A security service company guards open-air visitor sites in dry, sandy country, and builds and repairs its own field equipment. Its guards cannot watch long paths all day. It needs a wheeled patrol robot that drives among visitors, watches them, plays safety messages and returns to a dock to charge. The cameras must rise for a view and come down to pass under awnings. The undercarriage must also serve as a load carrier with the upper equipment taken off.

The robot works in sun, dust and occasional rain. It must stop safely near people, and hold its place and its camera's height when power fails. A guard must be able to exchange its main units on site with hand tools.

The maker is a sheet-metal and machining workshop. It has no moulds or press tools, and a small crew assembles by hand.

| Need | Target or limit |
|---|---|
| Yearly volume | 60 |
| Mass, ready to patrol | 70 kg |
| Length | 660 mm |
| Clear width of gates | 800 mm |
| Circle for turning on the spot | 1.0 m |
| Overall height, cameras lowered | at most 1.45 m |
| Camera eye height, raised | at least 1.2 m |
| Change of camera height | at least 250 mm |
| Reserve for further sensors at the cameras | 0.5 kg |
| Speed | 5 km/h |
| Slope; step | 15°; 40 mm |
| Load on the bare undercarriage | 100 kg |
| Supply and endurance | 36 V, 170 W on average, 5 h |
| Air temperature | up to 40 °C |
| Satellite antennas to carry | two, 122 mm across, 5/8-11 UNC thread |

---

### What slope, kerb and sand ask

I estimate 79 kg for the robot. With 100 kg on deck, and the upper works still counted to be safe, 179 kg gives 1,756 N, or 293 N on each of six wheels.

- **Slope:** 1,756 × sin 15° × 0.085 m = 38.6 N m at the wheels.
- **Side force:** at a friction of 0.8, 234 N per tyre.
- **Kerb at speed:** I allow five times the weight of each fitting.
- **Tipping:** half the 470 mm wheelbase, 235 / tan 15°, puts the limit for the centre of gravity at 877 mm. The 9.5 kg battery therefore lies at the bottom.

### Choices that shape the robot

| Taken | Weighed against it | Why the other loses |
|---|---|---|
| Six 170 mm wheels | Four | Four need 9.7 N m each on the slope, six need 6.4 |
| All wheels steered | Skid steering | Scrub takes 4 × 234 × 0.235 = 220 N m; the motors' rated torque gives 108 |
| A sprung parallelogram per wheel | Rocker beams | Without springs, each kerb would jolt the cameras on their long neck |
| Two-link folding neck | Telescopic mast | Large sliding tubes would have to be kept free of sand |

### A narrow keel between turning wheels

A steered tyre sweeps a radius of 86 mm about an axis 255 mm from the centre line. A hull 300 mm wide down to the belly would leave 19 mm for a leg. So the keel is 112 mm wide and holds the battery. The 300 mm electronics bay starts above it, at 400 mm. Three 12 mm bulkheads stand where the legs push.

### From tyre to bulkhead

Gearless hub motors give 6 N m rated and 15 N m peak. Their spring-applied brakes hold 6 × 7 = 42 N m.

The steering axis passes through the tyre's centre. With a mean friction radius of 19 mm in the footprint, a third of the tyre's width, turning at rest takes 0.8 × 293 × 0.019 = 4.5 N m. The worm motor gives 5 and holds without power.

Its 8 mm output shaft must not carry the wheel. A side force loads the lower steering bearing with 234 × 245 / 37 = 1.55 kN, so a needle bearing sits there and a double-row ball bearing above. The one-sided steel fork sees (234 × 85 + 293 × 36) / 143 mm³ = 213 MPa beside the axle hole.

Two equal arms, 75 mm apart, keep the steering axis upright. The lower one carries about 1.17 kN at its inner pivot, or 1,170 / (2 × 10 × 11) = 5.3 MPa in the dry bushes. The 30 N/mm spring works at a ratio of 0.62, so 100 kg sinks the body by 14 mm. Travel is 55 mm up and 20 down.

### A neck that holds without current

The links are 270 and 285 mm long. Self-locking 750 N screw actuators drive them on levers of at least 52 and 43 mm, giving 39 N m at the base and 32 at the elbow. Head, carrier and reserve weigh about 3 kg; with the links they need some 13 and 10 N m. Over a kerb, at five times the weight, the actuators must hold up to 5 × 13 / 0.052 = 1,250 N and 5 × 10 / 0.043 = 1,160 N. That is more than the 750 N that they can drive, so they are bought with a holding rating of 1,500 N.

The strokes, 35 and 60 mm, also set the ends of travel. Two rods and a crank keep the head's platform level. Flat truss plates stand in nested pairs, so each joint is a plain shaft in two sealed bearings.

The head pans without end through a slip ring. The pan servo gives 2 N m and the tilt servo 3; the 0.5 kg reserve, 105 mm ahead of the tilt axis, asks for 0.5.

### Making sixty a year without moulds

| Pieces | Material | Process and what it asks |
|---|---|---|
| Hull plating, rear cover, tower, nose | Aluminium 5052-H32, mostly 2 and 3 mm | Laser-cut, folded or rolled, partly welded, coated: flat or singly curved faces |
| Bulkheads, deck, side panels | Aluminium 6061-T6, 12, 6 and 3 mm | Laser-cut; bulkhead edges thick enough to tap |
| Leg brackets, arms, uprights, knuckles | Aluminium 6061-T6 | Milled; one bore holds both bearings and seal |
| Wheel forks | Steel S355, 6 mm | Laser-cut and folded, 12 mm inside radius |
| Steering shafts, actuator pins | 42CrMo4 | Turned, zinc plated |
| Neck pivot shafts | Stainless 303 | Turned, tapped ends |
| Truss plates, carrier cheeks | Aluminium 6061-T6 | Laser-cut, bores reamed |
| Head shells | PA12 | Sintered from powder: curved without a mould |

Motors, actuators, servos, dampers, bearings, cameras, lidar, battery and electronics cases are bought.

### Leads, water and air

Most leads cross the hull in sealed sockets or split entries. Wheel leads hang in loops for springing and steering; the head's cable climbs inside the truss. Two fans blow filtered air in at the tail, and it leaves under the nose. Over the bay, closed-end nuts and sealing washers keep water from following the deck's screws.

### Stopping near people

A safety controller reads the stop button, the switch strips at both ends and the lidar's zone. It opens two contactors, removes drive torque and cuts the brakes' own feed. Full speed is allowed only ahead, with 0.6 m clear; otherwise the robot creeps at 0.05 m/s. I estimate 0.43 m to stop from full speed on the level, without a load. Down 15° that grows by at least 0.11 m, as the slope takes 2.5 of the brakes' 6.3 m/s², and speed rises until they close: a longer zone or a lower speed there must be worked out.

### Building and servicing

The hull is screwed together first, then brackets and complete wheel units go on. Loaded electronics trays go in from above and are mostly wired before the deck closes. Battery, nose, neck, tower, head and covers follow. The head is closed on the bench and joins by four screws and one plug. The 12 V and 24 V fuses are reached behind the side displays. The battery slides out aft once the rear cover and its door are off.

### Check against the brief

| Target | Verdict |
|---|---|
| 60 a year | Met for tooling: no piece made in-house needs a mould or press tool. The crew's hours are still to be reckoned |
| 70 kg | Missed: about 79 kg, and more with the changes below |
| 660 mm long | Missed: 700 mm over both switch strips. Will the buyer accept this length and mass? |
| 800 mm gates | Met: 682 mm with wheels crossways |
| 1.0 m turning circle | Met as drawn: 845 mm. To be checked with both strips widened: at most 980 mm, if they add no length |
| 1.45 m lowered | Met: 1.29 m over the aerials, head level |
| Eyes at 1.2 m; 250 mm change | Met: 1.35 m at the lowest lens; 284 mm |
| 0.5 kg reserve | Met for lifting: 13 of 39 and 10 of 32 N m. Met by sum over a kerb, and to be tested there: the base and elbow actuators hold at most 1.25 and 1.16 of their 1.5 kN |
| 5 km/h | Not shown: 156.7 rpm on 85 mm radius gives 5.02 km/h, but a tyre flattened by 1 mm only 4.96. Faster hub motors are needed |
| 15° slope | Met unladen on firm ground, 2.8 of 6 N m; sand is to be tried. Missed for long climbs with 100 kg: 6.4 N m, and still about 6 without the upper works, leaves nothing of the 6 N m continuous rating. Stronger hub motors are needed, with sand's drag reckoned in |
| 40 mm step | To be tested; the forks end 67 mm above ground |
| 100 kg | Met for the deck's strength, with the upper works off: about 35 MPa. Not shown for the forks: 213 of 355 MPa leaves out notch, fatigue and kerbs, and may ask for thicker steel. Missed for driving: stop button and lidar come off with the upper works, the fuse blocks and converters stand on the deck, where the load goes, and none of these has another mounting yet. A frame with a stop button must carry the load above them and the rear cover; tipping is to be worked out |
| 170 W, 5 h | Missed with everything on: the 12 V units (12 A) and the released brakes draw 156 W, which leaves 14 W for driving and the converters' losses. At full voltage the brakes would take 48 W, so the wheel drivers halve it once they are open, which saves 36 W. The computer switches floodlights and amplifier, 33 W, off when not needed. That leaves 47 W, or 39 W with a second lidar; a patrol is to be measured. The 1,080 Wh battery lasts 5 h up to 216 W |
| 40 °C, dust, rain | To be tested. The head computer reaches 40 + 6 × 5.5 = 73 °C in shade, against 85. For the black head in sun this must be worked out, and a sunshade added if it gets too hot |
| Antennas | Met: both brackets take the 5/8-11 bolt |
| Hold without power | Met for place, unladen: 42 N m of brakes against 17 on 15°. Met for the neck: 13 / 0.052 = 250 of 1,500 N. Not shown for the head: its tilt servo has no brake, and may need one |
| Exchange on site | Drawn for battery and head. Not shown for computer and wheel drivers, screwed down from above under the deck with neck and tower: a way in from the side must be found |
| Dock, messages | Contacts and loudspeaker are drawn, the dock isn't yet; docking and loudness are to be tested |

Weak spots:

- The lidar looks out at about 750 mm. Lower things ahead are seen only by cameras, in ordinary software. A second zone lidar must sit low in the nose, to see a small child or someone lying down, and to stay on under a load. The nose, only 33 mm deep there and the air's way out, must be rebuilt round it, with a free view over the strip.
- The bumper is 542 mm wide, narrower than the wheels, and its strip lies 250 mm above ground. Both must grow to 682 mm, and the strip must come down ahead of the tyres, clear of a 40 mm step, or a wheel can reach a foot first. The rear strip, 308 mm wide and as high above ground, needs the same, clear of the dock's contacts and the battery's way out.
- With 100 kg on 15°, the brakes have only 9 % in hand. On an estimated mass that doesn't prove that they hold, and from full speed downhill the robot would run on for metres, far beyond the 0.6 m zone. The stronger motors need stronger brakes, and a load needs a longer zone, since stopping within 0.6 m there would tip the robot over; the 24 V converter may have to grow. A stop with these brakes, unladen and with the neck up, is to be tested for tipping: at their 6.3 m/s² on the level, the tail lifts if the centre of gravity lies above 235 × 9.81 / 6.3 = 366 mm. Its height must be worked out first; if it is greater, the brakes must close in stages.
- The 24 V converter can be asked for 29.2 of its 30 A. Its rating at 40 °C must be checked, or the steering motors moved in turn.

Open, since the model that follows has none of these changes:

- Release waits for lidar, bumper, rear strip, faster motors, the stop on slopes, access to the bay, the measured patrol and the buyer's answer on length and mass.
- Carrying loads waits for motors, brakes, forks, longer zone and load frame.

design.py (build123d, millimetres) builds the pieces and their assembly, and ends with product, the parts list, where each made piece names the folder of its shop programs. Part 1 of 6:

FILE: design.py
"""Six-wheeled patrol robot with a folding camera neck. It faces -y; its left side is +x."""
import functools
import math
from collections import defaultdict
from contextlib import contextmanager

from build123d import *


UP, DOWN, LEFT, RIGHT, AFT, FORE = (0, 0, 1), (0, 0, -1), (1, 0, 0), (-1, 0, 0), (0, 1, 0), (0, -1, 0)
SIDES = (-1, 1)
PITCH = {3: 0.5, 4: 0.7, 5: 0.8, 6: 1, 8: 1.25}
CLEAR = {3: 3.4, 4: 4.5, 5: 5.5, 6: 6.6, 8: 9}
CLINCH_HOLE, COUNTERBORE = {4: 5.4, 6: 8.7}, (11, 6.5)  # for clinch nuts; for an M6 cap screw
BLIND_NUTS, BLIND_SHANK, BLIND_GRIP = {4: (8, 10, 6), 6: (11, 13, 7)}, 1.4, 0.2  # closed-end clinch nuts: outside, height, depth of thread; the knurl's length and oversize
SEALING_WASHER = (5.7, 10, 1)  # under the deck's own screws
BEND_R = {2: 2, 3: 4, 4: 5, 5: 7, 6: 12}  # inside radius by sheet thickness
SKIN, SHEET, PLATE = 2, 3, 4  # covers; hull; neck and brackets
LEAD_IN, PLAY, SEAM = 0.5, 0.05, 0.5
SEAT_GRIP, JOURNAL_PLAY, BOND_PLAY = 0.02, 0.01, 0.02  # N7 seats; g6 journals; H7 seats with retaining compound
WELD_PLAY = 0.4  # on each side, where a welded and coated piece goes over its mate

# Hull: a narrow keel under a wide electronics bay
KEEL_X, KEEL_Z, SHELF_Z, HULL_X, HULL_Y = 56, 163, 400, 150, 254
DECK_Z, DECK_T, DECK_X = 520, 6, 164
AXLE_PITCH = 235
STATIONS = (-AXLE_PITCH, 0, AXLE_PITCH)
BULKHEAD_T = 12
CABLE_WINDOW, BAY_WINDOW = (39, 362, 392), (130, 419, 500)  # half width, sill, lintel
WALL_SCREWS_Z, KEEL_SCREW_Z, BELLY_SCREW_X, SHELF_SCREW_X = (427, 484), 340, 25, 120
DECK_SCREWS = list(zip((95, 32, 95), STATIONS))  # the middle pair lies between the neck's feet
END_POSTS, END_GAP = [(46, 178), (46, 377), (138, 460), (55, 507)], 15  # screws of nose and tail
DOOR_TOP, DOOR_POST = 353, (46, 325)  # the battery has a door of its own under the tail plate
END_Y = AXLE_PITCH + BULKHEAD_T / 2 + END_GAP
GASKET_W, GASKET_T, GASKET_GAP = 5, 3, 2  # foam tape and the gap that squeezes it
TRUNK_PORT, GROMMET_D, LEAD_PORT, EDGE_PORT_D, GROMMET_Z, LEG_LEADS_Y = 44, 25, 10, 7, 375, 65
KEEL_PORT, KEEL_PORT_Z = 30, 372  # a wheel's lead passes with its plug on
GROMMETS_Y = (LEG_LEADS_Y - AXLE_PITCH, LEG_LEADS_Y, AXLE_PITCH - LEG_LEADS_Y)
DECK_PORTS, FLOOD_PORT = {"Front deck entry": (0, -125), "Middle deck entry": (0, 70), "Rear deck entry": (0, 201)}, (118, -215)
TWIN, THIN_TWIN = (6, 12), (5, 10)  # thickness and width of flat twins, 2 x 6 and 2 x 2.5 mm2
# A lead crosses a wall in a split entry that seals round it: hole, wall, height, the leads' diameters or flat sizes
ENTRIES = {"Front deck entry": (TRUNK_PORT, DECK_T, 12, 11 * [5] + 3 * [4] + 2 * [3]), "Middle deck entry": (GROMMET_D, DECK_T, 12, [5, 5]),
           "Rear deck entry": (TRUNK_PORT, DECK_T, 12, [THIN_TWIN, TWIN]), "Tower entry": (GROMMET_D, SKIN, 8, [TWIN]), "Keel entry": (KEEL_PORT, SHEET, 8, [6, 5]),
           "Tail entry": (GROMMET_D, SHEET, 8, [THIN_TWIN, 3, 3]), "Head entry": (12, SKIN, 3, [3]), "Deck grommet": (LEAD_PORT, DECK_T, 6, [4]),
           "Nose grommet": (LEAD_PORT, SHEET, 2, [4]), "Cover grommet": (LEAD_PORT, SKIN, 4, [3]), "Sensor grommet": (EDGE_PORT_D, SHEET, 2, [3])}
# The leads of what comes off for service end in panel sockets: M8 A-coded, IEC 61076-2-104
SENSOR_SOCKET, SENSOR_PLUG, SOCKET_PLAY = (8, 15), (10, 38), 0.3  # thread and its length; the plug's diameter and its end, from the socket's seat
SONAR_SOCKET_Y, TAIL_SOCKET_X, DECK_SOCKETS, SUPPLY_SOCKET = 135, 112, {"stop": (-108, -104), "zone": (-108, -124)}, (30, 20)
BATTERY_SIZE, BATTERY_Z, BATTERY_SCREWS = (76, 480, 170), 177, [(46, 250), (46, 305)]
BATTERY_GRIP, BATTERY_SOCKET, BATTERY_PLUG = (195, 295), (322, 32), (22, 24)  # from, to; height, diameter; from the tail plate to its bend, and on to its lead
GUIDE_SIZE, GUIDE_T, GUIDE_PLAY, PAD_T, PAD_GAP = 15, 2, 0.5, 3, 2.5  # the pack slides on two angles, and a rubber pad holds its nose down
GUIDE_X, BATTERY_LINTEL = BATTERY_SIZE[0] / 2 + GUIDE_PLAY + GUIDE_T, BATTERY_Z + BATTERY_SIZE[2] + PAD_GAP
AIR_WINDOW, AIR_SLOT, DRAIN_D = (30, 368, 426), (58, 12), 5  # the cooling air leaves through the nose
FAN_SIZE, FAN_T, FAN_PITCH, FAN_X, FAN_Z = 60, 15, 50, 60, 460
CHARGER_Z, CHARGER_PITCH = 225, 70

# Electronics
TRAY_W, DRIVE_TRAY_L, COMPUTER_TRAY_L, TRAY_Y, TRAY_MOUNTS, MOUNT_H = 272, 196, 210, AXLE_PITCH / 2, (124, 88), 15
TRAY_Z = SHELF_Z + SHEET + MOUNT_H + SHEET
# Length, width and height of each case that has sockets
CASES = {"Wheel driver": (150, 32, 60), "Safety controller": (150, 32, 60), "Lamp driver": (60, 32, 46), "Computer": (160, 116, 55), "Contactor": (46, 40, 44),
         "Converter 12 V": (90, 48, 32), "Converter 24 V": (90, 56, 48), "Fuse block 12 V": (172, 40, 26), "Fuse block 24 V": (204, 40, 26), "Navigation unit": (70, 40, 26),
         "Router": (146, 76, 26), "Amplifier": (146, 76, 26), "Side display": (24, 16, 14), "Charging receiver": (56, 44, 30), "Head computer": (58, 52, 18)}
# Keyed, latching plugs: width, height, length outside the socket, pitch in a row
PLUGS = {"Wheel plug": (24, 16, 24, 30), "Power plug": (20, 12, 22, 38), "Data plug": (14, 12, 22, 20), "Signal plug": (12, 10, 20, 16), "Coax plug": (9, 9, 20, 20), "Camera plug": (8, 6, 12, 11)}
SOCKET_DEPTH, SOCKET_WALL, LATCH = 6, 1, (4, 0.5, 2)  # the latch's width, height and length
FUSED = {"24 V": ["CAN", "brakes", "head", "neck base", "neck elbow", "pod 1", "pod 2", "pod 3", "pod 4", "pod 5", "pod 6"],
         "12 V": ["CAN", "safety", "head", "lamps", "computer", "amplifier", "right display", "router", "left display"]}
# Rows of sockets: the plug, the case's face, the row's middle on that face, and what each socket serves
SOCKETS = {
    "Wheel driver": [("Signal plug", LEFT, (0, 52), ["stop"]), ("Wheel plug", LEFT, (0, 34), ["left wheel"]), ("Power plug", LEFT, (0, 13), ["supply"]),
                     ("Wheel plug", RIGHT, (0, 34), ["right wheel"]), ("Signal plug", RIGHT, (0, 13), ["CAN in", "CAN out"])],
    "Safety controller": [("Signal plug", LEFT, (0, 49), ["driver 3", "driver 1"]), ("Signal plug", LEFT, (0, 36), ["front edge", "driver 2"]),
                          ("Signal plug", LEFT, (0, 23), ["left front sonar", "left rear sonar"]), ("Signal plug", LEFT, (0, 10), ["supply", "brakes"]),
                          ("Signal plug", RIGHT, (0, 49), ["right rear sonar", "right front sonar"]), ("Signal plug", RIGHT, (0, 36), ["contactor 1", "contactor 2"]),
                          ("Signal plug", RIGHT, (0, 23), ["computer", "rear guard"]), ("Signal plug", RIGHT, (0, 10), ["stop", "zone"])],
    "Lamp driver": [("Signal plug", RIGHT, (0, 36), ["left floodlight", "right floodlight"]), ("Signal plug", RIGHT, (0, 23), ["left marker", "right marker"]), ("Signal plug", RIGHT, (0, 10), ["supply"])],
    "Computer": [("Data plug", LEFT, (-30, 22), ["router", "navigation"]), ("Signal plug", LEFT, (22, 22), ["supply", "CAN 12 V", "left fan"]),
                 ("Data plug", RIGHT, (-40, 22), ["dome"]), ("Signal plug", RIGHT, (10, 22), ["right fan", "CAN 24 V", "safety", "drivers"])],
    "Contactor": [("Signal plug", RIGHT, (0, 24), ["coil"])],
    "Converter 12 V": [("Power plug", UP, (0, 0), ["in", "out"])],
    "Converter 24 V": [("Power plug", UP, (0, 0), ["out", "in"])],
    "Fuse block 12 V": [("Signal plug", UP, (-13, 11), FUSED["12 V"]), ("Power plug", UP, (72, 0), ["supply"])],
    "Fuse block 24 V": [("Signal plug", UP, (-13, -11), FUSED["24 V"]), ("Power plug", UP, (88, 0), ["supply"])],
    "Navigation unit": [("Data plug", UP, (-20, 0), ["computer"]), ("Coax plug", UP, (14, 0), ["front", "rear"])],
    "Router": [("Data plug", FORE, (40, 13), ["head", "computer", "lidar"]), ("Signal plug", FORE, (-20, 13), ["supply"]), ("Coax plug", FORE, (-62, 13), ["aerial"])],
    "Amplifier": [("Signal plug", FORE, (-52, 13), ["speaker", "supply"])],
    "Side display": [("Signal plug", RIGHT, (0, 7), ["supply"])],
    "Charging receiver": [("Power plug", FORE, (16, 17), ["out"])],
    "Head computer": [("Camera plug", UP, (0, 8), ["thermal", "zoom", "night", "depth"]), ("Camera plug", UP, (0, -4), ["right aerial", "right lamp", "servo", "left lamp", "left aerial"]),
                      ("Signal plug", UP, (0, -17), ["neck"])],
}
# The bay's units lie across it, so that their sockets face the side openings
DRIVE_UNITS = [("Wheel driver", (0, 8)), ("Wheel driver", (0, 44)), ("Wheel driver", (0, 80)), ("Safety controller", (0, -28)), ("Lamp driver", (-45, -72))]
COMPUTER_UNITS, CONTACTOR_STUD = [("Computer", (0, -46)), ("Contactor", (-62, 41)), ("Contactor", (-62, 83))], (12, 48)
NECK_BOARDS_AT = [(13, -72), (81, -72)]
POWER_BOARD_SIZE, POWER_BOARD_HOLES, POWER_BOARD_AT = (84, 140), [(s * 37, y) for s in SIDES for y in (-65, 12, 65)], (55, 62)
TOWER_UNIT_X = 100
TOWER_UNITS = [("Fuse block 24 V", (-TOWER_UNIT_X, 22), 90), ("Fuse block 12 V", (TOWER_UNIT_X, 38), 90), ("Navigation unit", (TOWER_UNIT_X, -112), 90)]
CONVERTERS = [("Converter 24 V", (-81, 201)), ("Converter 12 V", (81, 201))]
POWER_PLUGS = {"battery": (-8, 61), "charger": (32, 42), "12 V": (32, 26), "contactor": (-8, 12), "24 V": (32, -2), "driver 1": (32, -18), "driver 2": (32, -34), "driver 3": (32, -50)}
LUG_PITCH, TERMINAL_H, UNIT_EAR = 18, 10, 6  # the power board's terminals stand in pairs; from a unit's end to its screw
BOARD_T, BOARD_LIFT = 1.6, 8
JOINT_BOARD_X, JOINT_BOARD_W, JOINT_BOARD_HOLES = (-54, 11), 45, [(-26, -17), (-26, 17), (3, 17)]
JOINT_PLUGS = {"bus": (-47, 0), "motor": (-36, -13), "feedback": (-36, 16)}

# Leg, drawn on the left side at y = 0; points are (x, z)
STEER_X, TYRE_D, TYRE_W, RIM_D, KNOBS, KNOB_H = 255, 170, 56, 104, 16, 5
AXLE_Z = TYRE_D / 2
LEGS = [("right front", -1, -AXLE_PITCH, 50), ("right middle", -1, 0, -34), ("right rear", -1, AXLE_PITCH, 55),
        ("left front", 1, -AXLE_PITCH, -36), ("left middle", 1, 0, 45), ("left rear", 1, AXLE_PITCH, -45)]  # side, station, steering angle
STEER_RANGE = 95
LOWER_IN, UPPER_IN, LOWER_OUT, UPPER_OUT, DAMPER_TOP = (72, 170), (72, 245), (172, 150), (172, 225), (114, 322)
ARM_L = math.dist(LOWER_IN, LOWER_OUT)
DROOP, BUMP, BUFFER_FROM = 20, 55, 40  # wheel travel, and where the rubber stop takes over
ARM_W, ARM_GAP, ARM_WEB, ARM_EYE, LUG_T, LUG_R = 60, 38.2, (16, 30), 66, 36, 11
LEG_PIN, DAMPER_PIN, BUSH_D, BUSH_L, DAMPER_FORK, FORK_THROAT, EAR_T, EAR_Z = 10, 8, 12, 12, 10, 18, 20, 262
SPINE_X, BRACKET_SCREWS_Z, BRACKET_PINS_Z, BRACKET_PIN, KNUCKLE_PIN, LOCATING_L = 74, (196, 220, 280), (208, 269), 4, 5, 20
RAIL_SIZE, RAIL_Z, TWIN_SCREWS = (25, 20), 207, 10  # a bar ties the three brackets of a side against a wheel's blow
SPRING_D, SPRING_WIRE, SPRING_SEAT, HELPER_L, DAMPER_BODY, DAMPER_D = 28, 4.5, 24, 8, 78, 17.5
KNUCKLE_X, KNUCKLE_W, KNUCKLE_Z, KNUCKLE_TOP, KNUCKLE_SCREWS_X = (180, 278), 48, 242, 256, (190, 211)
BARREL_D, BARREL_Z = 42, 194
SEAT_D, JOURNAL_D, LIP_D, BEARING_W, TWIN_ROW_W, NEEDLE_W = 32, 20, 29, 7, 10, 16  # bearings 6804, 3804 and NKI 20/16
BORE_GROOVE, SHAFT_GROOVE, GROOVE_W, CIRCLIP_T = 33.7, 19, 1.3, 1.2  # DIN 472 and DIN 471
STEER_SEAT_Z, STEER_SPACER, SEAL_SIZE = 200, 24, (24, SEAT_D, 4)
SHOULDER_D, SHOULDER_L, SEAL_CONE = 22, 1.4, 1.8  # the shaft's shoulder passes the lip untouched, and a cone leads the lip onto its land
STEER_CLIP_Z = STEER_SEAT_Z + NEEDLE_W + STEER_SPACER + TWIN_ROW_W
FLANGE_D, FLANGE_T, FLANGE_SCREW, PILOT_D = 46, 9, 10.5, 16
STOP_PIN, STOP_R, STOP_SLOT = (3, 10), 19.5, (4, 3)  # a pin in an arc slot saves the wheel's lead
STOP_ARC = STEER_RANGE - math.degrees((STOP_SLOT[0] - STOP_PIN[0]) / 2 / STOP_R)
DRIVE_D, KEY_W, KEY_TO, SOCKET_L, SHAFT_BORE = 8, 3, 5.4, 16, 12  # DIN 6885 keyway
FORK_T, FORK_W, FORK_X, FORK_TOP, AXLE_D, AXLE_FLATS = 6, 48, -33, 184, 14, 12
WHEEL_LEAD, LEAD_CLIP_Z, LEAD_CLIP = 6, 151, (11, 5)  # the clip's screw lies beside the lead, its foot behind it
SHALLOW_LOOP, DEEP_LOOP = [(120, 175)], [(108, 165), (160, 165)]  # a wheel's lead hangs deeper when its clip is steered toward the loop
MAGNET_D, ROTOR_D, STACK_L, RIM_BAND = (90, 96), 102, 22, (2, 28)  # the magnets sit in a steel ring, which is cast into a band of the rim: its height and width
GEARBOX_X, GEARBOX_W, GEARBOX_H, CAN_D, CAN_L = (-40, 18), 40, 36, 35, 49
GEARBOX_SCREWS = [(x, y) for x in (-35, 13) for y in (-15, 15)]
POD = [(281, 243), (281, 301), (225, 335), (196, 335), (196, 297)]
COLLAR_T, COLLAR_CRUSH, COLLAR_DRAIN = 8, 1.25, 10  # foam round the motor, squeezed by 28 to 36 %
POD_W, POD_SCREWS_X, POD_SCREW_Z = KNUCKLE_W + 2 * WELD_PLAY, (203, 236), 249
POD_PORT, POD_SOCKET, POD_SOCKET_L, POD_PLUG = (14, 311), 12, 13, (22, 28)  # M12 A-coded, IEC 61076-2-101; from its seat to the plug's bend, and on to the lead
POD_LOOP = (24, 6)  # the socket's cores lie in a loop over the board, so far outward and inward of their plug

# Nose and bumper; side views are (y, z)
SHIELD = [(KEEL_X, 160, 2), (58, 195), (58, 266, 6), (86, 266), (HULL_X, 300, 6), (HULL_X, 524, 4)]
NOSE_Y, NOSE_X = -END_Y - SHEET, 38
NOSE_LOWER, NOSE_UPPER = [(-262, 162), (-292, 190), (-292, 305), (-298, 377)], [(-298, 378), (-305, 435), (NOSE_Y, 435)]
VISOR, VISOR_SLOT_Z = [(-322, 492), (-273, 492), (-273, 520), (NOSE_Y, 520)], 504
DOME_Y, DOME_PITCH, DOME_PORT_Z = -298, 36, 482
MARKER_X, MARKER_Z, MARKER_SIZE, MARKER_PITCH = 94, 472, (42, 102, 5), 70
BUMPER_D, BUMPER_WALL, BUMPER_Y, BUMPER_Z = 28, 1.5, -331, 267
BUMPER_STRAIGHT, BUMPER_R, BUMPER_SWEEP, BUMPER_WING = 260, 120, 11, 105
STAY_SCREWS, EDGE_PORT = [(-276, 249), (-276, 285)], (44.5, 220)

# Side panels and rear cover
PANEL = [(-258, 514, 10), (-185, 514), (-165, 508), (216, 506, 6), (216, 418), (239, 408, 8), (239, 386, 10), (208, 386, 10), (196, 422, 8), (-215, 428, 8), (-232, 414, 8), (-260, 414, 10)]
PANEL_GAP, PANEL_SCREWS = 15, [*[(y, z) for y in (-135, 135) for z in (438, 492)], (-224, 479), (208, 461)]
SONARS, STALK_L, STALK_D, RING_D, SONAR_D, SONAR_L = [(-247, 428), (224, 399)], 20, 24, 46, 20, 12
STALK_THREAD, STALK_PITCH, STALK_STUD, STALK_BORE = 10, 1, 9, 6
REAR_X, REAR_TOP, REAR_SKIRT_Y = HULL_X + PLATE + SKIN, 655, 186
REAR_COVER = [(339, 308), (318, 468, 300), (283, 572, 150), (208, REAR_TOP, 40), (120, REAR_TOP, 30), (120, DECK_Z + 3)]
REAR_SCREWS, SWITCH_AT, SWITCH_D = [(222, 445), (222, 500)], (292, 425), 22
REAR_EDGE, REAR_SONAR, HOLDER_T = (20, 10), (124, 36), 2  # height and depth of the switching edge on the hem; the place of the sensors above it

# Tower and console
TOWER_X, TOWER_KNEE, TOWER_TOP_X, TOWER_Z, TOWER_FLANGE = 124, 602, 105, 708, 148
TOWER_FRONT, TOWER_REAR = (-175, -125), (170, 90)  # y at the deck and at the top
TOWER_SCREWS = [(s * 140, y) for s in SIDES for y in (-150, -20, 105)]
NECK_SLOT = (56, 14)  # half width, rear end
SPLASH_X, SPLASH_Y, SPLASH_Z = 57, (-95, 30), 530  # two walls keep the rain that falls through the slot from the tower's electrics
DISPLAY_Y, DISPLAY_Z, DISPLAY_T, DISPLAY_SCREW, DISPLAY_LUG = (-138, 138), (528, 598), 9, 131, 5
DISPLAY_LENS, DISPLAY_LENS_AT, DISPLAY_LEDS = (124, 24), (-60, 568), (5, 22)
HATCH = (118, 536, 592)  # behind each display, for the fuses and plugs: half length, sill, lintel
TOWER_ENTRY_RUN, TOWER_JACK = 85, (30, 110)  # up the tower's back
WALL_UNIT_Y, WALL_UNIT_SCREWS, WALL_UNIT_DROP = -15, (65, 24), 6  # the cases hang low, so that their plugs reach down to the hatch
STOP_AT, WHIP_AT, AERIAL_HOLE = (-84, 68), (-80, 30), 6.5
PEDESTAL_X, PEDESTAL_Y, PEDESTAL_Z, PEDESTAL_SPLAY, PEDESTAL_SLOTS = 36, -234, 618, 25, (642, 665, 688)
SEAT_REAR, SEAT_SCREW, CONSOLE_SCREW = -95, (70, -106), (85, -190)
SPEAKER_FOOT, SPEAKER_SCREWS = (-256, 523), (26, 22)
LIDAR_Y, LIDAR_D, LIDAR_BANDS, LIDAR_DOWELS, LIDAR_LEAD_Y = -190, 92, (22, 37, 13), 50, -162
GNSS_D, GNSS_THREAD = 122, 15.9  # 5/8-11 UNC
FRONT_GNSS, FRONT_ARM_W, FRONT_ARM_SCREW = (-253, 822), 44, (32, -124)
REAR_GNSS, REAR_POST_Y, REAR_POST_W, REAR_LEAD_X = (279, 776), 308, 70, 62
REAR_POST_SCREWS = [(s * 24, y) for s in SIDES for y in (160, 182)]
FLOOD_AT, FLOOD_SIZE, FLOOD_Z, FLOOD_SCREWS, FLOOD_LUG = (146, -250), (62, 42, 58), 66, [(-8, 56), (8, 56)], (10, 12)

# Neck; angles are measured from +y toward +z
NECK_BASE, LOWER_L, UPPER_L, LOWER_ANGLE, UPPER_ANGLE = (-38, 750), 270, 285, 55, 134
# The actuators' own ends of stroke keep the neck clear of both antennas and of the level rods' dead centres
ACTUATORS, ACTUATOR_MOTOR, ACTUATOR_NUT = {"Base": (215, 35), "Elbow": (205, 60)}, 30, (40, 10)  # length shut and stroke; the nut's place and length
UPPER_X, LOWER_X, FOOT_X = 29, 36, 43  # inner faces of the nested plates
LOWER_R, UPPER_R, FOOT_T, CARRIER_T = 28, 25, 5, 6
LEVER, LEVER_ANGLE, ELBOW_LEVER, ELBOW_REACH, FOOT_PIN = 58, -106, 55, 235, (124, 566)
NECK_SHAFT, NECK_SHOULDER, NECK_SEAT, NECK_BEARING_W, NECK_FLANGE = 10, 14, 22, 6, 1.5  # bearing F6900
PIN_D, PIN_GROOVE, CLIP_T, CLIP_PLAY, EYE_W, WASHER_T = 10, 9, 1.1, 0.2, 12, 2
LACING_L, LACING_T, LACING_BAR, LACING_INSET = 80, 8, 10, 6
LOWER_LACING, UPPER_LACINGS, FOOT_LACING = 60, (85, 175), (-72, 582)
FOOT_FLANGE, FOOT_SCREWS = 78, [(68, y) for y in (-60, 20, 120)]
LOWER_CRANK, UPPER_CRANK = (40, -40), (40, 42)  # length and angle of the levelling arms
TRUSS_TIES = [(198, 32), (283, 66)]
ROD_W, ROD_T, ROD_EYE, SLEEVE_D, SLEEVE_FLANGE, SLEEVE_BORE = 10, 5, 16, 8, 14, 5.2

# Head; side views are (y, z), and it tilts about the axis of its two lamps
PAN_Y, PAN_Z, PAN_TOP, PAN_DEPTH, PLATFORM_W, PAN_LIP = -110, 1202, 1225, 46, 100, 3
PAN_SERVO_SCREW, PAN_SIDE_SCREW, PAN_SERVO_H, PAN_DRIVE_D, PAN_KEY = (24, 9), (17, 1211), 50, 12, (4, 7.8)
SPINDLE_D, SPINDLE_Z, YOKE_X, YOKE_W, YOKE_SCREW = 56, (1227, 1243), 23, 30, (8, 1235)
TILT_Z, TILT, TILT_RANGE, HORN_SCREW, IDLER, IDLER_FLANGE = 1348, 10, (-90, 40), 6.5, (8, 16, 5), 1.1
HEAD_ROWS = [(-103, 49, -35, 76, 26), (-70, 58, -43, 92, 30), (-20, 66, -50, 110, 34), (40, 66, -52, 121, 34), (127, 50, -40, 126, 24)]  # y, half width, bottom, top, corner
CREST_ROWS = [(-45, 10, 85, 101, 5), (10, 17, 95, 120, 6), (70, 18, 100, 128, 6), (127, 16, 100, 129, 6)]
EAR_ROWS = [(54, -50, 76, 2, 57, 20), (86, -23, 68, 0, 58, 14), (112, -18, 28, -3, 59, 14)]  # x, front, back, bottom, top, corner
NAPE, JAW, HEAD_WALL, HEAD_SEAM = [(32, -60), (126, 134)], [(-30, -58), (50, -8)], 2.5, -8
CAMERA_Y, CAMERA_PLATE_X, CAMERA_PLATE_Z, FACE_GAP = -52, 50, (-27, 80), 45
# The yoke swings in an open well; the room round it is shut by the camera plate and by foam at face, seam and well
WELL_X, WELL_Y, WELL_TOP, WELL_FLOOR = YOKE_X + PLATE + 3, CAMERA_Y + SHEET + GASKET_GAP, 48, [(-93, -70), (-88, -32), (-68, -32)]
SEAM_TAPE, SEAM_GAP, FACE_LEDGE, LENS_LEDGE = 2, 1.4, 3, 2
# The head's computer sits on a heat sink, which shuts a hatch in the nape: 6 W at 5.5 K/W
SINK_AT, SINK_L, SINK_T, SINK_SLOPE, SINK_TIP = 163, 66, 3, 26, 6  # up the nape; the fins slope off, to clear the neck when the head looks up
FINS, FIN_PITCH, FIN_T, FIN_H = 12, 8, 1.6, 16
SINK_SCREWS, HEAD_COMPUTER_SCREWS, NAPE_HATCH = (5 * FIN_PITCH, 24), (2 * FIN_PITCH, 19), (30, 27)
HEAD_SOCKET_Y, HEAD_PLUG, HEAD_PORT_AT = 34, (20, 61), (-20, 32)  # the neck's lead plugs into the well's roof
INSERT_D, INSERT_L, LAMP_LUG, JACK_FLATS, JACK_WALL = 4, 6, 5, 8, 6
HOOD_SCREWS, CHIN_SCREWS = [(-30, 67), (-12, 67)], [(-30, -18), (-12, -18)]
FACE_POSTS, SERVO_SCREWS = [(-37, 22), (37, 22), (-36, -2), (36, -2)], [(-18, 4), (18, 4), (-10, 31.5), (10, 31.5)]
THERMAL_EYE, NIGHT_EYE, ZOOM_EYE, CAMERA_EAR = (-21, 50, 35), (26, 52, 24), (0, 13, 32), 23  # x, z, bezel
DEPTH_Z, DEPTH_WINDOW, DEPTH_EAR, DEPTH_POST = -19, (46, 13), 38, 15
AERIAL_AT, AERIAL_L, AERIAL_LEAN, AERIAL_SPLAY, LAMP_AT, LAMP_PITCH = (79, 55, 61), 146, 8, 25, (5, 28), 32


def polar(origin, length, angle):
    return origin[0] + length * math.cos(math.radians(angle)), origin[1] + length * math.sin(math.radians(angle))


def heading(a, b):
    return math.degrees(math.atan2(b[1] - a[1], b[0] - a[0]))


def arm_angle(lift):
    """The leg arms' slope when the wheel has risen by lift."""
    return math.degrees(math.asin((LOWER_OUT[1] - LOWER_IN[1] + lift) / ARM_L))


def damper_length(lift):
    return math.dist(DAMPER_TOP, polar(LOWER_IN, ARM_EYE, arm_angle(lift)))


def tower_y(end, z):
    return end[0] + (end[1] - end[0]) * (z - DECK_Z) / (TOWER_Z - DECK_Z)


def swing(pivot, a, b, shut, stroke):
    """How far a joint turns each way until the actuator between a and b is at its end."""
    u, v = math.dist(pivot, a), math.dist(pivot, b)
    spread = lambda length: math.degrees(math.acos((u * u + v * v - length * length) / (2 * u * v)))
    return [round(spread(math.dist(a, b)) - spread(length), 2) for length in (shut + stroke, shut)]


DAMPER_FOOT = polar(LOWER_IN, ARM_EYE, arm_angle(0))
ELBOW = polar(NECK_BASE, LOWER_L, LOWER_ANGLE)
WRIST = polar(ELBOW, UPPER_L, UPPER_ANGLE)
LEVER_PIN = polar(NECK_BASE, LEVER, LEVER_ANGLE)
LOWER_PIN = polar(ELBOW, -ELBOW_LEVER, LOWER_ANGLE)
UPPER_PIN = polar(ELBOW, ELBOW_REACH, UPPER_ANGLE)
FOOT_ROD_PIN, CARRIER_ROD_PIN = polar(NECK_BASE, *LOWER_CRANK), polar(WRIST, *UPPER_CRANK)
BASE_RANGE, ELBOW_RANGE = swing(NECK_BASE, LEVER_PIN, FOOT_PIN, *ACTUATORS["Base"]), swing(ELBOW, LOWER_PIN, UPPER_PIN, *ACTUATORS["Elbow"])
PAN_CLIP_Z = PAN_Z + PAN_LIP + 2 * BEARING_W
SPEAKER_TOP = (PEDESTAL_Y, PEDESTAL_Z - SKIN)
REAR_HEM = math.dist(REAR_COVER[0], REAR_COVER[1][:2]) / 2  # from the middle of the cover's skirt
SPEAKER_SLOPE = heading(SPEAKER_FOOT, SPEAKER_TOP)
GRILLE = Plane((0, *polar(SPEAKER_FOOT, math.dist(SPEAKER_FOOT, SPEAKER_TOP) / 2, SPEAKER_SLOPE)), LEFT, (0, *polar((0, 0), 1, SPEAKER_SLOPE + 90)))
BACK_SLOPE, NAPE_SLOPE = heading((TOWER_REAR[0], DECK_Z), (TOWER_REAR[1], TOWER_Z)), heading(*NAPE)
TOWER_BACK = Plane((0, TOWER_REAR[0] - 3, DECK_Z), LEFT, (0, *polar((0, 0), 1, BACK_SLOPE + 90)))  # z points inward
SINK_SEAT = Plane((0, *polar(NAPE[0], SINK_AT, NAPE_SLOPE)), RIGHT, (0, *polar((0, 0), 1, NAPE_SLOPE - 90)))  # z points outward
POWER_BOARD_PLACE, NECK_BOARD_PLACES = Pos(*POWER_BOARD_AT) * Rot(0, 0, -90), [Pos(*at) * Rot(0, 0, 180) for at in NECK_BOARDS_AT]
ON_FLOOR = (Align.CENTER, Align.CENTER, Align.MIN)


# ---- Sketches and features that many pieces share

def mirrored(points):
    return [*points, *[(-p[0], *p[1:]) for p in reversed(points)]]


def corners(x, y):
    return [(i * x, j * y) for i in SIDES for j in SIDES]


def outline(points):
    """A closed outline through corners (u, v) or (u, v, radius)."""
    clockwise = sum(a[0] * b[1] - a[1] * b[0] for a, b in zip(points, [*points[1:], points[0]])) < 0
    with BuildSketch() as sketch:
        Polygon(*[p[:2] for p in (points[::-1] if clockwise else points)], align=None)
        for u, v, radius in (p for p in points if len(p) == 3):
            fillet(sketch.vertices().sort_by_distance((u, v, 0))[0], radius)
    return sketch.sketch


def window(u0, u1, v0, v1, *radius):
    return outline([(u0, v0, *radius), (u1, v0, *radius), (u1, v1, *radius), (u0, v1, *radius)])


def link(a, ra, b, rb):
    """Two round ends and the tangents between them."""
    way, spread = heading(a, b), math.degrees(math.acos((ra - rb) / math.dist(a, b)))
    with BuildSketch() as sketch:
        with BuildLine():
            first = ThreePointArc(polar(a, ra, way + spread), polar(a, -ra, way), polar(a, ra, way - spread))
            second = ThreePointArc(polar(b, rb, way - spread), polar(b, rb, way), polar(b, rb, way + spread))
            Line(first @ 1, second @ 0)
            Line(second @ 1, first @ 0)
        make_face()
    return sketch.sketch


def folded(points, t):
    """The section of a folded sheet: the metal lies to the left of the line through points. A third number is a rolled inside radius."""
    ways = [heading(a, b) for a, b in zip(points, points[1:])]
    near, far = [points[0]], [polar(points[0], t, ways[0] + 90)]
    for (u, v, *rolled), before, after in zip(points[1:], ways, ways[1:]):
        turn, radius = (after - before + 180) % 360 - 180, rolled[0] if rolled else BEND_R[t]
        near.append((u, v, radius + t * (turn > 0)))
        far.append((*polar((u, v), t / math.cos(math.radians(turn / 2)), before + turn / 2 + 90), radius + t * (turn < 0)))
    return outline([*near, points[-1], polar(points[-1], t, ways[-1] + 90), *reversed(far)])


def along_x(sketch, x0, x1, mode=Mode.ADD):
    """Extrudes a side view (y, z)."""
    extrude(Plane.YZ.offset(x0) * sketch, x1 - x0, dir=LEFT, mode=mode)


def along_y(sketch, y0, y1, mode=Mode.ADD):
    """Extrudes a front view (x, z)."""
    extrude(Plane.XZ.offset(-y0) * sketch, y1 - y0, dir=AFT, mode=mode)


def along_z(sketch, z0, z1, mode=Mode.ADD):
    """Extrudes a plan (x, y)."""
    extrude(Plane.XY.offset(z0) * sketch, z1 - z0, dir=UP, mode=mode)


def turned(profile, x=0, y=0, mode=Mode.ADD):
    """Revolves corners (radius, z) about an upright axis."""
    revolve(Plane((x, y, 0), LEFT, FORE) * outline(profile), Axis((x, y, 0), UP), mode=mode)


def facing(point, way):
    return Plane(origin=point, z_dir=way).location


def bosses(d, points, way, length, mode=Mode.ADD):
    with Locations(*[facing(p, way) for p in points]):
        Cylinder(d / 2, length, align=ON_FLOOR, mode=mode)


def holes(d, points, way, depth):
    bosses(d, points, way, depth, Mode.SUBTRACT)


def blind_holes(d, points, way, depth):
    """Drilled holes with the drill's point below."""
    holes(d, points, way, depth)
    with Locations(*[facing(p, way) * Pos(0, 0, depth) for p in points]):
        Cone(d / 2, 0, 0.3 * d, align=ON_FLOOR, mode=Mode.SUBTRACT)


def blind_taps(m, points, way, depth):
    """Threads of that depth, with three pitches of core hole below."""
    holes(m, points, way, depth)
    blind_holes(m - PITCH[m], points, way, depth + 3 * PITCH[m])


def bearing_seat(x, y, end, shoulder, groove, mouth):
    """A 32 N7 seat with its lip, shoulder, circlip groove and lead-in."""
    r, g, out = (SEAT_D - SEAT_GRIP) / 2, BORE_GROOVE / 2, math.copysign(1, mouth - end)
    turned([(0, end), (LIP_D / 2, end), (LIP_D / 2, shoulder), (r, shoulder), (r, groove), (g, groove), (g, groove + out * GROOVE_W),
            (r, groove + out * GROOVE_W), (r, mouth - out * LEAD_IN), (r + LEAD_IN, mouth), (0, mouth)], x, y, Mode.SUBTRACT)


def seal_land(shoulder, way):
    """A shaft's outside from its bearing shoulder to where the seal's land begins."""
    return [(SHOULDER_D / 2, shoulder), (SHOULDER_D / 2, shoulder + way * SHOULDER_L), (SEAL_SIZE[0] / 2, shoulder + way * (SHOULDER_L + SEAL_CONE))]


def truss_openings(first, pitch, count, low, high):
    """Triangles that point up and down in turn."""
    for i in range(count):
        u, (foot, tip) = first + i * pitch, ((low, high), (high, low))[i % 2]
        along_z(outline([(u - pitch + 6, foot, 2), (u + pitch - 6, foot, 2), (u, tip, 2)]), 0, PLATE, Mode.SUBTRACT)


# ---- Hull

def hull_section():
    x, wide, z = KEEL_X - SHEET, HULL_X - SHEET, SHELF_Z + SHEET
    return outline(mirrored([(x, KEEL_Z), (x, z, 6), (wide, z), (wide, DECK_Z - DECK_T)]))


def hull_end(inset=0):
    """The outside of the plating, seen from an end."""
    x, wide, z = KEEL_X - inset, HULL_X - SEAM - inset, SHELF_Z + inset
    return outline(mirrored([(x, KEEL_Z - SHEET + inset, 2), (x, z, BEND_R[SHEET] + inset), (wide, z, 2), (wide, DECK_Z - inset, 2)]))


def make_bulkhead():
    half, floor, side = BULKHEAD_T / 2, BATTERY_Z - GUIDE_T, CABLE_WINDOW[0]
    notch = floor + GUIDE_SIZE + SEAM
    with BuildPart() as bulkhead:
        along_y(hull_section(), -half, half)
        along_y(outline(mirrored([(GUIDE_X, floor), (GUIDE_X, notch), (side, notch + GUIDE_X - side), (side, BATTERY_LINTEL, 6)])), -half, half, Mode.SUBTRACT)
        for x, sill, lintel in (CABLE_WINDOW, BAY_WINDOW):
            along_y(window(-x, x, sill, lintel, 6), -half, half, Mode.SUBTRACT)
        for s in SIDES:
            holes(6, [(s * (KEEL_X - SHEET), 0, z) for z in BRACKET_SCREWS_Z], (-s, 0, 0), 20)
            holes(BRACKET_PIN, [(s * (KEEL_X - SHEET), 0, z) for z in BRACKET_PINS_Z], (-s, 0, 0), 20)
            holes(5, [(s * (KEEL_X - SHEET), 0, KEEL_SCREW_Z), *[(s * (HULL_X - SHEET), 0, z) for z in WALL_SCREWS_Z]], (-s, 0, 0), 20)
            holes(5, [(s * BELLY_SCREW_X, 0, KEEL_Z), (s * SHELF_SCREW_X, 0, SHELF_Z + SHEET)], UP, 20)
            holes(5, [(s * x, 0, DECK_Z - DECK_T) for x, _ in DECK_SCREWS[:2]], DOWN, 20)
        holes(5, [(x, -half, z) for x, z in mirrored([*END_POSTS, DOOR_POST, *BATTERY_SCREWS])], AFT, BULKHEAD_T)
    return bulkhead.part


def make_hull_side():
    with BuildPart() as side:
        along_y(folded([(KEEL_X, KEEL_Z), (KEEL_X, SHELF_Z), (HULL_X - SHEET - GASKET_GAP, SHELF_Z)], SHEET), -HULL_Y, HULL_Y)
        holes(CLEAR[6] + 0.4, [(KEEL_X, y, z) for y in STATIONS for z in BRACKET_SCREWS_Z], RIGHT, SHEET)
        holes(BRACKET_PIN + 1, [(KEEL_X, y, z) for y in STATIONS for z in BRACKET_PINS_Z], RIGHT, SHEET)
        holes(CLEAR[5] + 0.5, [(KEEL_X, y, KEEL_SCREW_Z) for y in STATIONS], RIGHT, SHEET)
        holes(CLEAR[5] + 0.5, [(SHELF_SCREW_X, y, SHELF_Z) for y in STATIONS], UP, SHEET)
        holes(KEEL_PORT, [(KEEL_X, y, KEEL_PORT_Z) for y in GROMMETS_Y], RIGHT, SHEET)
        holes(SENSOR_SOCKET[0] + SOCKET_PLAY, [(KEEL_X, s * SONAR_SOCKET_Y, GROMMET_Z) for s in SIDES], RIGHT, SHEET)
        holes(CLEAR[4] + 1, [(TRAY_MOUNTS[0], a + b, SHELF_Z) for a, b in corners(TRAY_Y, TRAY_MOUNTS[1])], UP, SHEET)
    return side.part


def make_bay_wall():  # the plugs and fuses of the bay lie behind it
    with BuildPart() as wall:
        along_x(window(-HULL_Y, HULL_Y, SHELF_Z, DECK_Z - DECK_T - GASKET_GAP), 0, SHEET)
        holes(CLEAR[5] + 0.5, [(0, y, z) for y in STATIONS for z in WALL_SCREWS_Z], LEFT, SHEET)
        holes(CLINCH_HOLE[4], [(0, *p) for p in PANEL_SCREWS + REAR_SCREWS], LEFT, SHEET)
    return wall.part


def make_belly_plate():
    with BuildPart() as belly:
        along_z(window(-KEEL_X, KEEL_X, -HULL_Y, HULL_Y, 4), KEEL_Z - SHEET, KEEL_Z)
        holes(CLEAR[5] + 0.5, [(s * BELLY_SCREW_X, y, KEEL_Z) for s in SIDES for y in STATIONS], DOWN, SHEET)
        holes(DRAIN_D, [(0, s * y, KEEL_Z) for s in SIDES for y in (TRAY_Y, END_Y - 10)], DOWN, SHEET)
    return belly.part


def make_battery_guide():
    with BuildPart() as guide:
        along_z(outline([(0, 0), (GUIDE_SIZE, 0), (GUIDE_SIZE, GUIDE_T), (GUIDE_T, GUIDE_T), (GUIDE_T, GUIDE_SIZE), (0, GUIDE_SIZE)]), END_GAP - END_Y, END_Y - END_GAP)
    return guide.part


def make_battery_pad():
    with BuildPart() as pad:
        Box(BATTERY_SIZE[0] - 16, BULKHEAD_T, PAD_T, align=ON_FLOOR)
    return pad.part


def unit_screws(piece, at=(0, 0), turn=0):
    return [polar(at, s * (CASES[piece][0] / 2 + UNIT_EAR), turn) for s in SIDES]


def flood_screws(i):
    return mirrored([(FLOOD_AT[0] + FLOOD_SCREWS[i][0], FLOOD_AT[1] + FLOOD_SCREWS[i][1])])


def deck_nuts():
    """Over the bay, every thread is a closed-end nut, so that no water follows a screw."""
    return {4: [*TOWER_SCREWS, *mirrored([CONSOLE_SCREW]), *flood_screws(0), *[p for cased in TOWER_UNITS + CONVERTERS for p in unit_screws(*cased)]], 6: mirrored(FOOT_SCREWS)}


def make_deck():
    with BuildPart() as deck:
        along_z(outline(mirrored([(DECK_X, -HULL_Y, 6), (DECK_X, REAR_SKIRT_Y - 1, 4), (HULL_X, REAR_SKIRT_Y - 1, 2), (HULL_X, HULL_Y, 6)])), DECK_Z - DECK_T, DECK_Z)
        holes(CLEAR[5] + 0.3, [(*p, DECK_Z) for p in mirrored(DECK_SCREWS)], DOWN, DECK_T)
        for m, places in deck_nuts().items():
            holes(CLINCH_HOLE[m], [(*p, DECK_Z) for p in places], DOWN, DECK_T)
        for d, places in ((4, flood_screws(1)), (LEAD_PORT, mirrored([FLOOD_PORT])), (SENSOR_SOCKET[0] + SOCKET_PLAY, DECK_SOCKETS.values())):
            holes(d, [(*p, DECK_Z) for p in places], DOWN, DECK_T)
        for piece, at in DECK_PORTS.items():
            holes(ENTRIES[piece][0], [(*at, DECK_Z)], DOWN, DECK_T)
    return deck.part


def fan_screws(s):
    return [(s * FAN_X + x, FAN_Z + z) for x, z in corners(FAN_PITCH / 2, FAN_PITCH / 2)]


def fan_nuts():
    return [(x, END_Y, z) for s in SIDES for x, z in fan_screws(s)]


def charger_nuts():
    return [(s * CHARGER_PITCH / 2, END_Y, CHARGER_Z) for s in SIDES]


def make_tail_plate():  # it stays on, with the fans and the sockets
    with BuildPart() as tail:
        along_y(hull_end(), END_Y, END_Y + SHEET)
        split(bisect_by=Plane.XY.offset(DOOR_TOP), keep=Keep.TOP)
        holes(CLEAR[5], [(x, END_Y, z) for x, z in mirrored(END_POSTS[1:])], AFT, SHEET)
        holes(FAN_SIZE - 4, [(s * FAN_X, END_Y, FAN_Z) for s in SIDES], AFT, SHEET)
        holes(CLINCH_HOLE[4], fan_nuts(), AFT, SHEET)
        for d, x in ((SENSOR_SOCKET[0] + SOCKET_PLAY, -TAIL_SOCKET_X), (GROMMET_D, 0), (SUPPLY_SOCKET[0] + SOCKET_PLAY, TAIL_SOCKET_X)):
            holes(d, [(x, END_Y, FAN_Z)], AFT, SHEET)
    return tail.part


def make_battery_door():  # no lead passes it
    with BuildPart() as door:
        along_y(window(-KEEL_X, KEEL_X, KEEL_Z - SHEET, DOOR_TOP - GASKET_GAP, 2), END_Y, END_Y + SHEET)
        holes(CLEAR[5], [(x, END_Y, z) for x, z in mirrored([END_POSTS[0], DOOR_POST])], AFT, SHEET)
        holes(CLINCH_HOLE[4], charger_nuts(), AFT, SHEET)
        holes(TRUNK_PORT, [(0, END_Y, BATTERY_SOCKET[0])], AFT, SHEET)
    return door.part


def tray(length, units, board_screws):
    with BuildPart() as plate:
        with BuildSketch():
            RectangleRounded(TRAY_W, length, 8)
            for d, places in ((CLEAR[4] + 0.5, corners(*TRAY_MOUNTS)), (CLINCH_HOLE[4], [p for cased in units for p in unit_screws(*cased)]), (3, board_screws)):
                with Locations(*places):
                    Circle(d / 2, mode=Mode.SUBTRACT)
        extrude(amount=-SHEET)
    return plate.part


def make_drive_tray():  # the keel's leads rise past its ends
    return tray(DRIVE_TRAY_L, DRIVE_UNITS, [place * Pos(*p) for place in NECK_BOARD_PLACES for p in JOINT_BOARD_HOLES])


def make_computer_tray():
    return tray(COMPUTER_TRAY_L, COMPUTER_UNITS, [POWER_BOARD_PLACE * Pos(*p) for p in POWER_BOARD_HOLES])


def make_joint_board():  # its angle sensor lies under the origin
    with BuildPart() as board:
        along_z(window(*JOINT_BOARD_X, -JOINT_BOARD_W / 2, JOINT_BOARD_W / 2), 0, BOARD_T)
        holes(3.2, JOINT_BOARD_HOLES, UP, BOARD_T)
    return board.part


def make_power_board():
    with BuildPart() as board:
        Box(*POWER_BOARD_SIZE, BOARD_T, align=ON_FLOOR)
        holes(3.2, POWER_BOARD_HOLES, UP, BOARD_T)
    return board.part


# ---- Leg

def bracket_outline():
    (x, low), high, (eye_x, eye_z) = LOWER_IN, UPPER_IN[1], DAMPER_TOP
    nose, tip = x + LUG_R, eye_x + LUG_R
    return outline([(KEEL_X, low - LUG_R), (nose, low - LUG_R, 10), (nose, low + 7, 8), (SPINE_X, low + 16, 9), (SPINE_X, high - 16, 9), (nose, high - 7, 8),
                    (nose, high + 7, 8), (SPINE_X, high + 16, 9), (SPINE_X, eye_z - 28, 9), (tip, eye_z - 8, 10), (tip, eye_z + LUG_R, 10), (KEEL_X, eye_z + LUG_R)])


def make_leg_bracket():
    half, (x, low), high, (eye_x, eye_z) = LUG_T / 2, LOWER_IN, UPPER_IN[1], DAMPER_TOP
    tip, spine = eye_x + LUG_R, SPINE_X - KEEL_X
    with BuildPart() as bracket:
        along_y(bracket_outline(), -half, half)
        for s in SIDES:
            along_z(window(KEEL_X, tip, s * EAR_T / 2, s * half), EAR_Z, eye_z + LUG_R, Mode.SUBTRACT)
        along_z(window(eye_x - FORK_THROAT, tip, -DAMPER_FORK / 2, DAMPER_FORK / 2), eye_z - 32, eye_z + LUG_R, Mode.SUBTRACT)
        holes(BUSH_D, [(x, -half, low), (x, -half, high)], AFT, LUG_T)
        holes(DAMPER_PIN, [(eye_x, -half, eye_z)], AFT, LUG_T)
        with Locations(*[facing((SPINE_X, 0, z), LEFT) for z in BRACKET_SCREWS_Z]):
            CounterBoreHole(CLEAR[6] / 2, COUNTERBORE[0] / 2, COUNTERBORE[1], spine)
        holes(BRACKET_PIN, [(KEEL_X, 0, z) for z in BRACKET_PINS_Z], LEFT, spine)
        holes(8, [(KEEL_X, s * TWIN_SCREWS, RAIL_Z) for s in SIDES], LEFT, spine)
    return bracket.part


def rail_screws():
    return [y + s * TWIN_SCREWS for y in STATIONS for s in SIDES]


def make_leg_rail():
    with BuildPart() as rail:
        Box(RAIL_SIZE[0], 2 * HULL_Y, RAIL_SIZE[1])
        holes(CLEAR[8], [(RAIL_SIZE[0] / 2, y, 0) for y in rail_screws()], RIGHT, RAIL_SIZE[0])
    return rail.part


def arm_forks():
    """The openings in plan: one for the bracket, and one for the damper and the upright."""
    return [window(*span, -ARM_GAP / 2, ARM_GAP / 2, 4.5) for span in ((-3 * LUG_R, ARM_WEB[0]), (ARM_WEB[1], ARM_L + 3 * LUG_R))]


def knuckle_screws(z):
    return [(x, s * TWIN_SCREWS, z) for x in KNUCKLE_SCREWS_X for s in SIDES]


def make_leg_arm():
    with BuildPart() as arm:
        along_y(link((0, 0), LUG_R, (ARM_L, 0), LUG_R), -ARM_W / 2, ARM_W / 2)
        for fork in arm_forks():
            along_z(fork, -LUG_R, LUG_R, Mode.SUBTRACT)
        holes(LEG_PIN, [(0, -ARM_W / 2, 0), (ARM_L, -ARM_W / 2, 0)], AFT, ARM_W)
        holes(DAMPER_PIN, [(ARM_EYE, -ARM_W / 2, 0)], AFT, ARM_W)
    return arm.part


def make_upright():
    half, (x, low), reach = LUG_T / 2, LOWER_OUT, KNUCKLE_SCREWS_X[1] + 10
    with BuildPart() as upright:
        along_y(outline([(x - LUG_R, low - LUG_R, 10), (x + LUG_R, low - LUG_R, 10), (x + LUG_R + 4, 190, 20), (reach, 218, 6), (reach, KNUCKLE_Z), (x - LUG_R, KNUCKLE_Z, 10)]), -half, half)
        holes(BUSH_D, [(x, -half, low), (x, -half, UPPER_OUT[1])], AFT, LUG_T)
        blind_taps(6, knuckle_screws(KNUCKLE_Z), DOWN, 15)
        blind_holes(KNUCKLE_PIN, [(at, 0, KNUCKLE_Z) for at in KNUCKLE_SCREWS_X], DOWN, LOCATING_L / 2 + 2)
    return upright.part

def make_knuckle():
    t = KNUCKLE_TOP - KNUCKLE_Z
    with BuildPart() as knuckle:
        along_z(window(*KNUCKLE_X, -KNUCKLE_W / 2, KNUCKLE_W / 2, 3), KNUCKLE_Z, KNUCKLE_TOP)
        bosses(BARREL_D, [(STEER_X, 0, BARREL_Z)], UP, KNUCKLE_Z - BARREL_Z)
        bearing_seat(STEER_X, 0, KNUCKLE_TOP, STEER_CLIP_Z, STEER_SEAT_Z, BARREL_Z)  # the wheel's load bears on the shoulder
        with BuildSketch(Plane.XY.offset(BARREL_Z)):
            with BuildLine(mode=Mode.PRIVATE):
                track = CenterArc((STEER_X, 0), STOP_R, -STOP_ARC, 2 * STOP_ARC)
            SlotArc(track, STOP_SLOT[0])
        extrude(amount=STOP_SLOT[1], mode=Mode.SUBTRACT)
        holes(KNUCKLE_PIN, [(x, 0, KNUCKLE_TOP) for x in KNUCKLE_SCREWS_X], DOWN, t)
        with Locations(*knuckle_screws(KNUCKLE_TOP)):
            CounterBoreHole(CLEAR[6] / 2, COUNTERBORE[0] / 2, COUNTERBORE[1], t)
        holes(4, [(STEER_X + x, y, KNUCKLE_TOP) for x, y in GEARBOX_SCREWS[:2]], DOWN, t)
        blind_taps(4, [(STEER_X + x, y, KNUCKLE_TOP) for x, y in GEARBOX_SCREWS[2:]], DOWN, 9)
        for s in SIDES:
            blind_taps(3, [(x, s * KNUCKLE_W / 2, POD_SCREW_Z) for x in POD_SCREWS_X], (0, -s, 0), 7)
    return knuckle.part


def steering_shaft_profile():
    """The outside, from the motor end down to the flange."""
    r, g, top = (JOURNAL_D - JOURNAL_PLAY) / 2, SHAFT_GROOVE / 2, KNUCKLE_TOP - 2
    return [(r - LEAD_IN, top), (r, top - LEAD_IN), (r, STEER_CLIP_Z + GROOVE_W), (g, STEER_CLIP_Z + GROOVE_W), (g, STEER_CLIP_Z), (r, STEER_CLIP_Z), (r, STEER_SEAT_Z),
            *seal_land(STEER_SEAT_Z, -1), (SEAL_SIZE[0] / 2, FORK_TOP + FLANGE_T), (FLANGE_D / 2, FORK_TOP + FLANGE_T), (FLANGE_D / 2, FORK_TOP)]


def steering_pilot_profile():
    r, end = (PILOT_D - PLAY) / 2, FORK_TOP - FORK_T + 1
    return [(r, FORK_TOP), (r, end + LEAD_IN), (r - LEAD_IN, end)]


def make_steering_shaft():
    profile = steering_shaft_profile() + steering_pilot_profile()
    top, end = profile[0][1], profile[-1][1]
    with BuildPart() as shaft:
        turned([*profile, (SHAFT_BORE / 2, end), (SHAFT_BORE / 2, top - SOCKET_L - 1.2), (DRIVE_D / 2, top - SOCKET_L), (DRIVE_D / 2, top)])
        along_z(window(0, KEY_TO, -KEY_W / 2, KEY_W / 2), top - SOCKET_L - 2, top, Mode.SUBTRACT)
        holes(5, [(x, y, FORK_TOP) for x, y in corners(FLANGE_SCREW, FLANGE_SCREW)], UP, FLANGE_T)
        holes(STOP_PIN[0], [(STOP_R, 0, FORK_TOP)], UP, FLANGE_T)
    return shaft.part


def axle_section(play=0):
    with BuildSketch() as section:
        Circle((AXLE_D + play) / 2)
        Rectangle(AXLE_FLATS + play, 2 * AXLE_D, mode=Mode.INTERSECT)
    return section.sketch


def make_wheel_fork():
    half, back, end = FORK_W / 2, FORK_X - FORK_T, AXLE_Z - 18
    with BuildPart() as fork:
        along_y(folded([(half, FORK_TOP), (back, FORK_TOP), (back, end)], FORK_T), -half, half)
        for s in SIDES:
            along_z(outline([(half, s * (half - 9)), (half, s * half), (half - 9, s * half)]), FORK_TOP - FORK_T, FORK_TOP, Mode.SUBTRACT)
            along_x(outline([(s * half, end), (s * half, AXLE_Z + 50), (s * 17, end + 9), (s * 9, end)]), back, FORK_X, Mode.SUBTRACT)
        along_x(Pos(0, AXLE_Z) * axle_section(0.3), back, FORK_X, Mode.SUBTRACT)  # the flats take the motor's reaction
        along_x(window(-WHEEL_LEAD / 2 - SEAM, WHEEL_LEAD / 2 + SEAM, end, AXLE_Z), back, FORK_X, Mode.SUBTRACT)  # the motor's lead slips in sideways, with its plug on
        holes(PILOT_D, [(0, 0, FORK_TOP)], DOWN, FORK_T)
        holes(4, [(back, LEAD_CLIP[0], LEAD_CLIP_Z)], LEFT, FORK_T)
        holes(CLEAR[5], [(x, y, FORK_TOP) for x, y in corners(FLANGE_SCREW, FLANGE_SCREW)], DOWN, FORK_T)
    return fork.part


def make_pod_roof():
    with BuildPart() as roof:
        along_y(folded(POD, SKIN), -POD_W / 2, POD_W / 2)
        holes(POD_SOCKET + SOCKET_PLAY, [(POD[-1][0], *POD_PORT)], LEFT, SKIN)
    return roof.part


def make_pod_cheek():
    hem, *folds, inner = POD
    with BuildPart() as cheek:
        along_y(outline([hem, *[(*p, BEND_R[SKIN] + SKIN) for p in folds], (inner[0], hem[1], 3)]), 0, SKIN)
        holes(CLEAR[3] + 0.2, [(x, 0, POD_SCREW_Z) for x in POD_SCREWS_X], AFT, SKIN)
    return cheek.part


def make_pod_seal():  # it keeps the wheel's spray from the board
    (x, top), half = POD[-1], POD_W / 2 + COLLAR_CRUSH
    x0, x1 = x - COLLAR_T / 2, x + COLLAR_T / 2
    with BuildPart() as collar:
        along_x(window(-half, half, KNUCKLE_TOP, top + COLLAR_CRUSH, 1), x0, x1)
        holes(CAN_D - 2 * COLLAR_CRUSH, [(x0, 0, KNUCKLE_TOP + (GEARBOX_H - COLLAR_CRUSH) / 2)], LEFT, COLLAR_T)
        along_x(window(-COLLAR_DRAIN / 2, COLLAR_DRAIN / 2, KNUCKLE_TOP, KNUCKLE_TOP + GEARBOX_H / 2), x0, x1, Mode.SUBTRACT)
    return collar.part


# ---- Nose and bumper

def make_nose_shield():
    with BuildPart() as shield:
        along_y(outline(mirrored(SHIELD)), NOSE_Y, -END_Y)
        holes(CLEAR[5], [(x, NOSE_Y, z) for x, z in mirrored(END_POSTS)], AFT, SHEET)
        holes(CLEAR[3], [(x, NOSE_Y, MARKER_Z + z) for x, z in corners(MARKER_X, MARKER_PITCH / 2)], AFT, SHEET)
        holes(LEAD_PORT, [(0, NOSE_Y, DOME_PORT_Z), *[(s * MARKER_X, NOSE_Y, MARKER_Z) for s in SIDES]], AFT, SHEET)  # cable ways
        holes(EDGE_PORT_D, [(EDGE_PORT[0], NOSE_Y, EDGE_PORT[1])], AFT, SHEET)
        along_y(window(-AIR_WINDOW[0], *AIR_WINDOW, 6), NOSE_Y, -END_Y, Mode.SUBTRACT)
    return shield.part


def make_nose_cheek():
    brow, sill = VISOR[1][1] - SKIN, NOSE_UPPER[1][1]
    with BuildPart() as cheek:
        along_x(outline([(NOSE_Y, NOSE_LOWER[0][1]), *NOSE_LOWER, NOSE_UPPER[1], (-280, sill, 6), (-274, brow - 22, 6), (-304, brow - 3), (-304, brow), (NOSE_Y, brow)]), 0, SHEET)
        holes(CLINCH_HOLE[6], [(0, y, z) for y, z in STAY_SCREWS], LEFT, SHEET)
    return cheek.part


def nose_strip(points):
    with BuildPart() as strip:
        along_x(folded(points[::-1], SKIN), SHEET - NOSE_X, NOSE_X - SHEET)
    return strip.part


def make_lower_nose_strip():
    (y0, z0), (y1, z1) = NOSE_LOWER[:2]
    with BuildPart() as strip:
        add(nose_strip(NOSE_LOWER))
        with BuildSketch(Plane((0, (y0 + y1) / 2, (z0 + z1) / 2), LEFT, (0, z0 - z1, y1 - y0))):  # the air's way out faces the ground
            with GridLocations(0, AIR_SLOT[1] + 2 * SKIN, 1, 2):
                SlotOverall(*AIR_SLOT)
        extrude(amount=SKIN, both=True, mode=Mode.SUBTRACT)
    return strip.part


def make_upper_nose_strip():
    return nose_strip(NOSE_UPPER)


def make_visor():
    with BuildPart() as visor:
        along_x(folded(VISOR[::-1], SKIN), -NOSE_X - 2, NOSE_X + 2)
        holes(CLEAR[3], [(s * DOME_PITCH / 2, DOME_Y, VISOR[0][1]) for s in SIDES], DOWN, SKIN)
        along_y(link((-28, VISOR_SLOT_Z), 2, (28, VISOR_SLOT_Z), 2), VISOR[1][0] - SKIN, VISOR[1][0] + SKIN, Mode.SUBTRACT)
    return visor.part


def bumper_line():
    """The tube's centre line in plan, about its middle."""
    knee = polar((BUMPER_STRAIGHT / 2, BUMPER_R), BUMPER_R, BUMPER_SWEEP - 90)
    with BuildLine() as line:
        RadiusArc((BUMPER_STRAIGHT / 2, 0), knee, -BUMPER_R)
        Line(knee, polar(knee, BUMPER_WING, BUMPER_SWEEP))
        mirror(about=Plane.YZ)
        Line((-BUMPER_STRAIGHT / 2, 0), (BUMPER_STRAIGHT / 2, 0))
    return line.wire()


def bumper_end(s):
    tip = bumper_line().vertices().sort_by(Axis.X)[-1]
    x, y = polar((0, 0), 1, BUMPER_SWEEP)
    return Plane((s * tip.X, tip.Y, 0), UP, (s * x, y, 0))
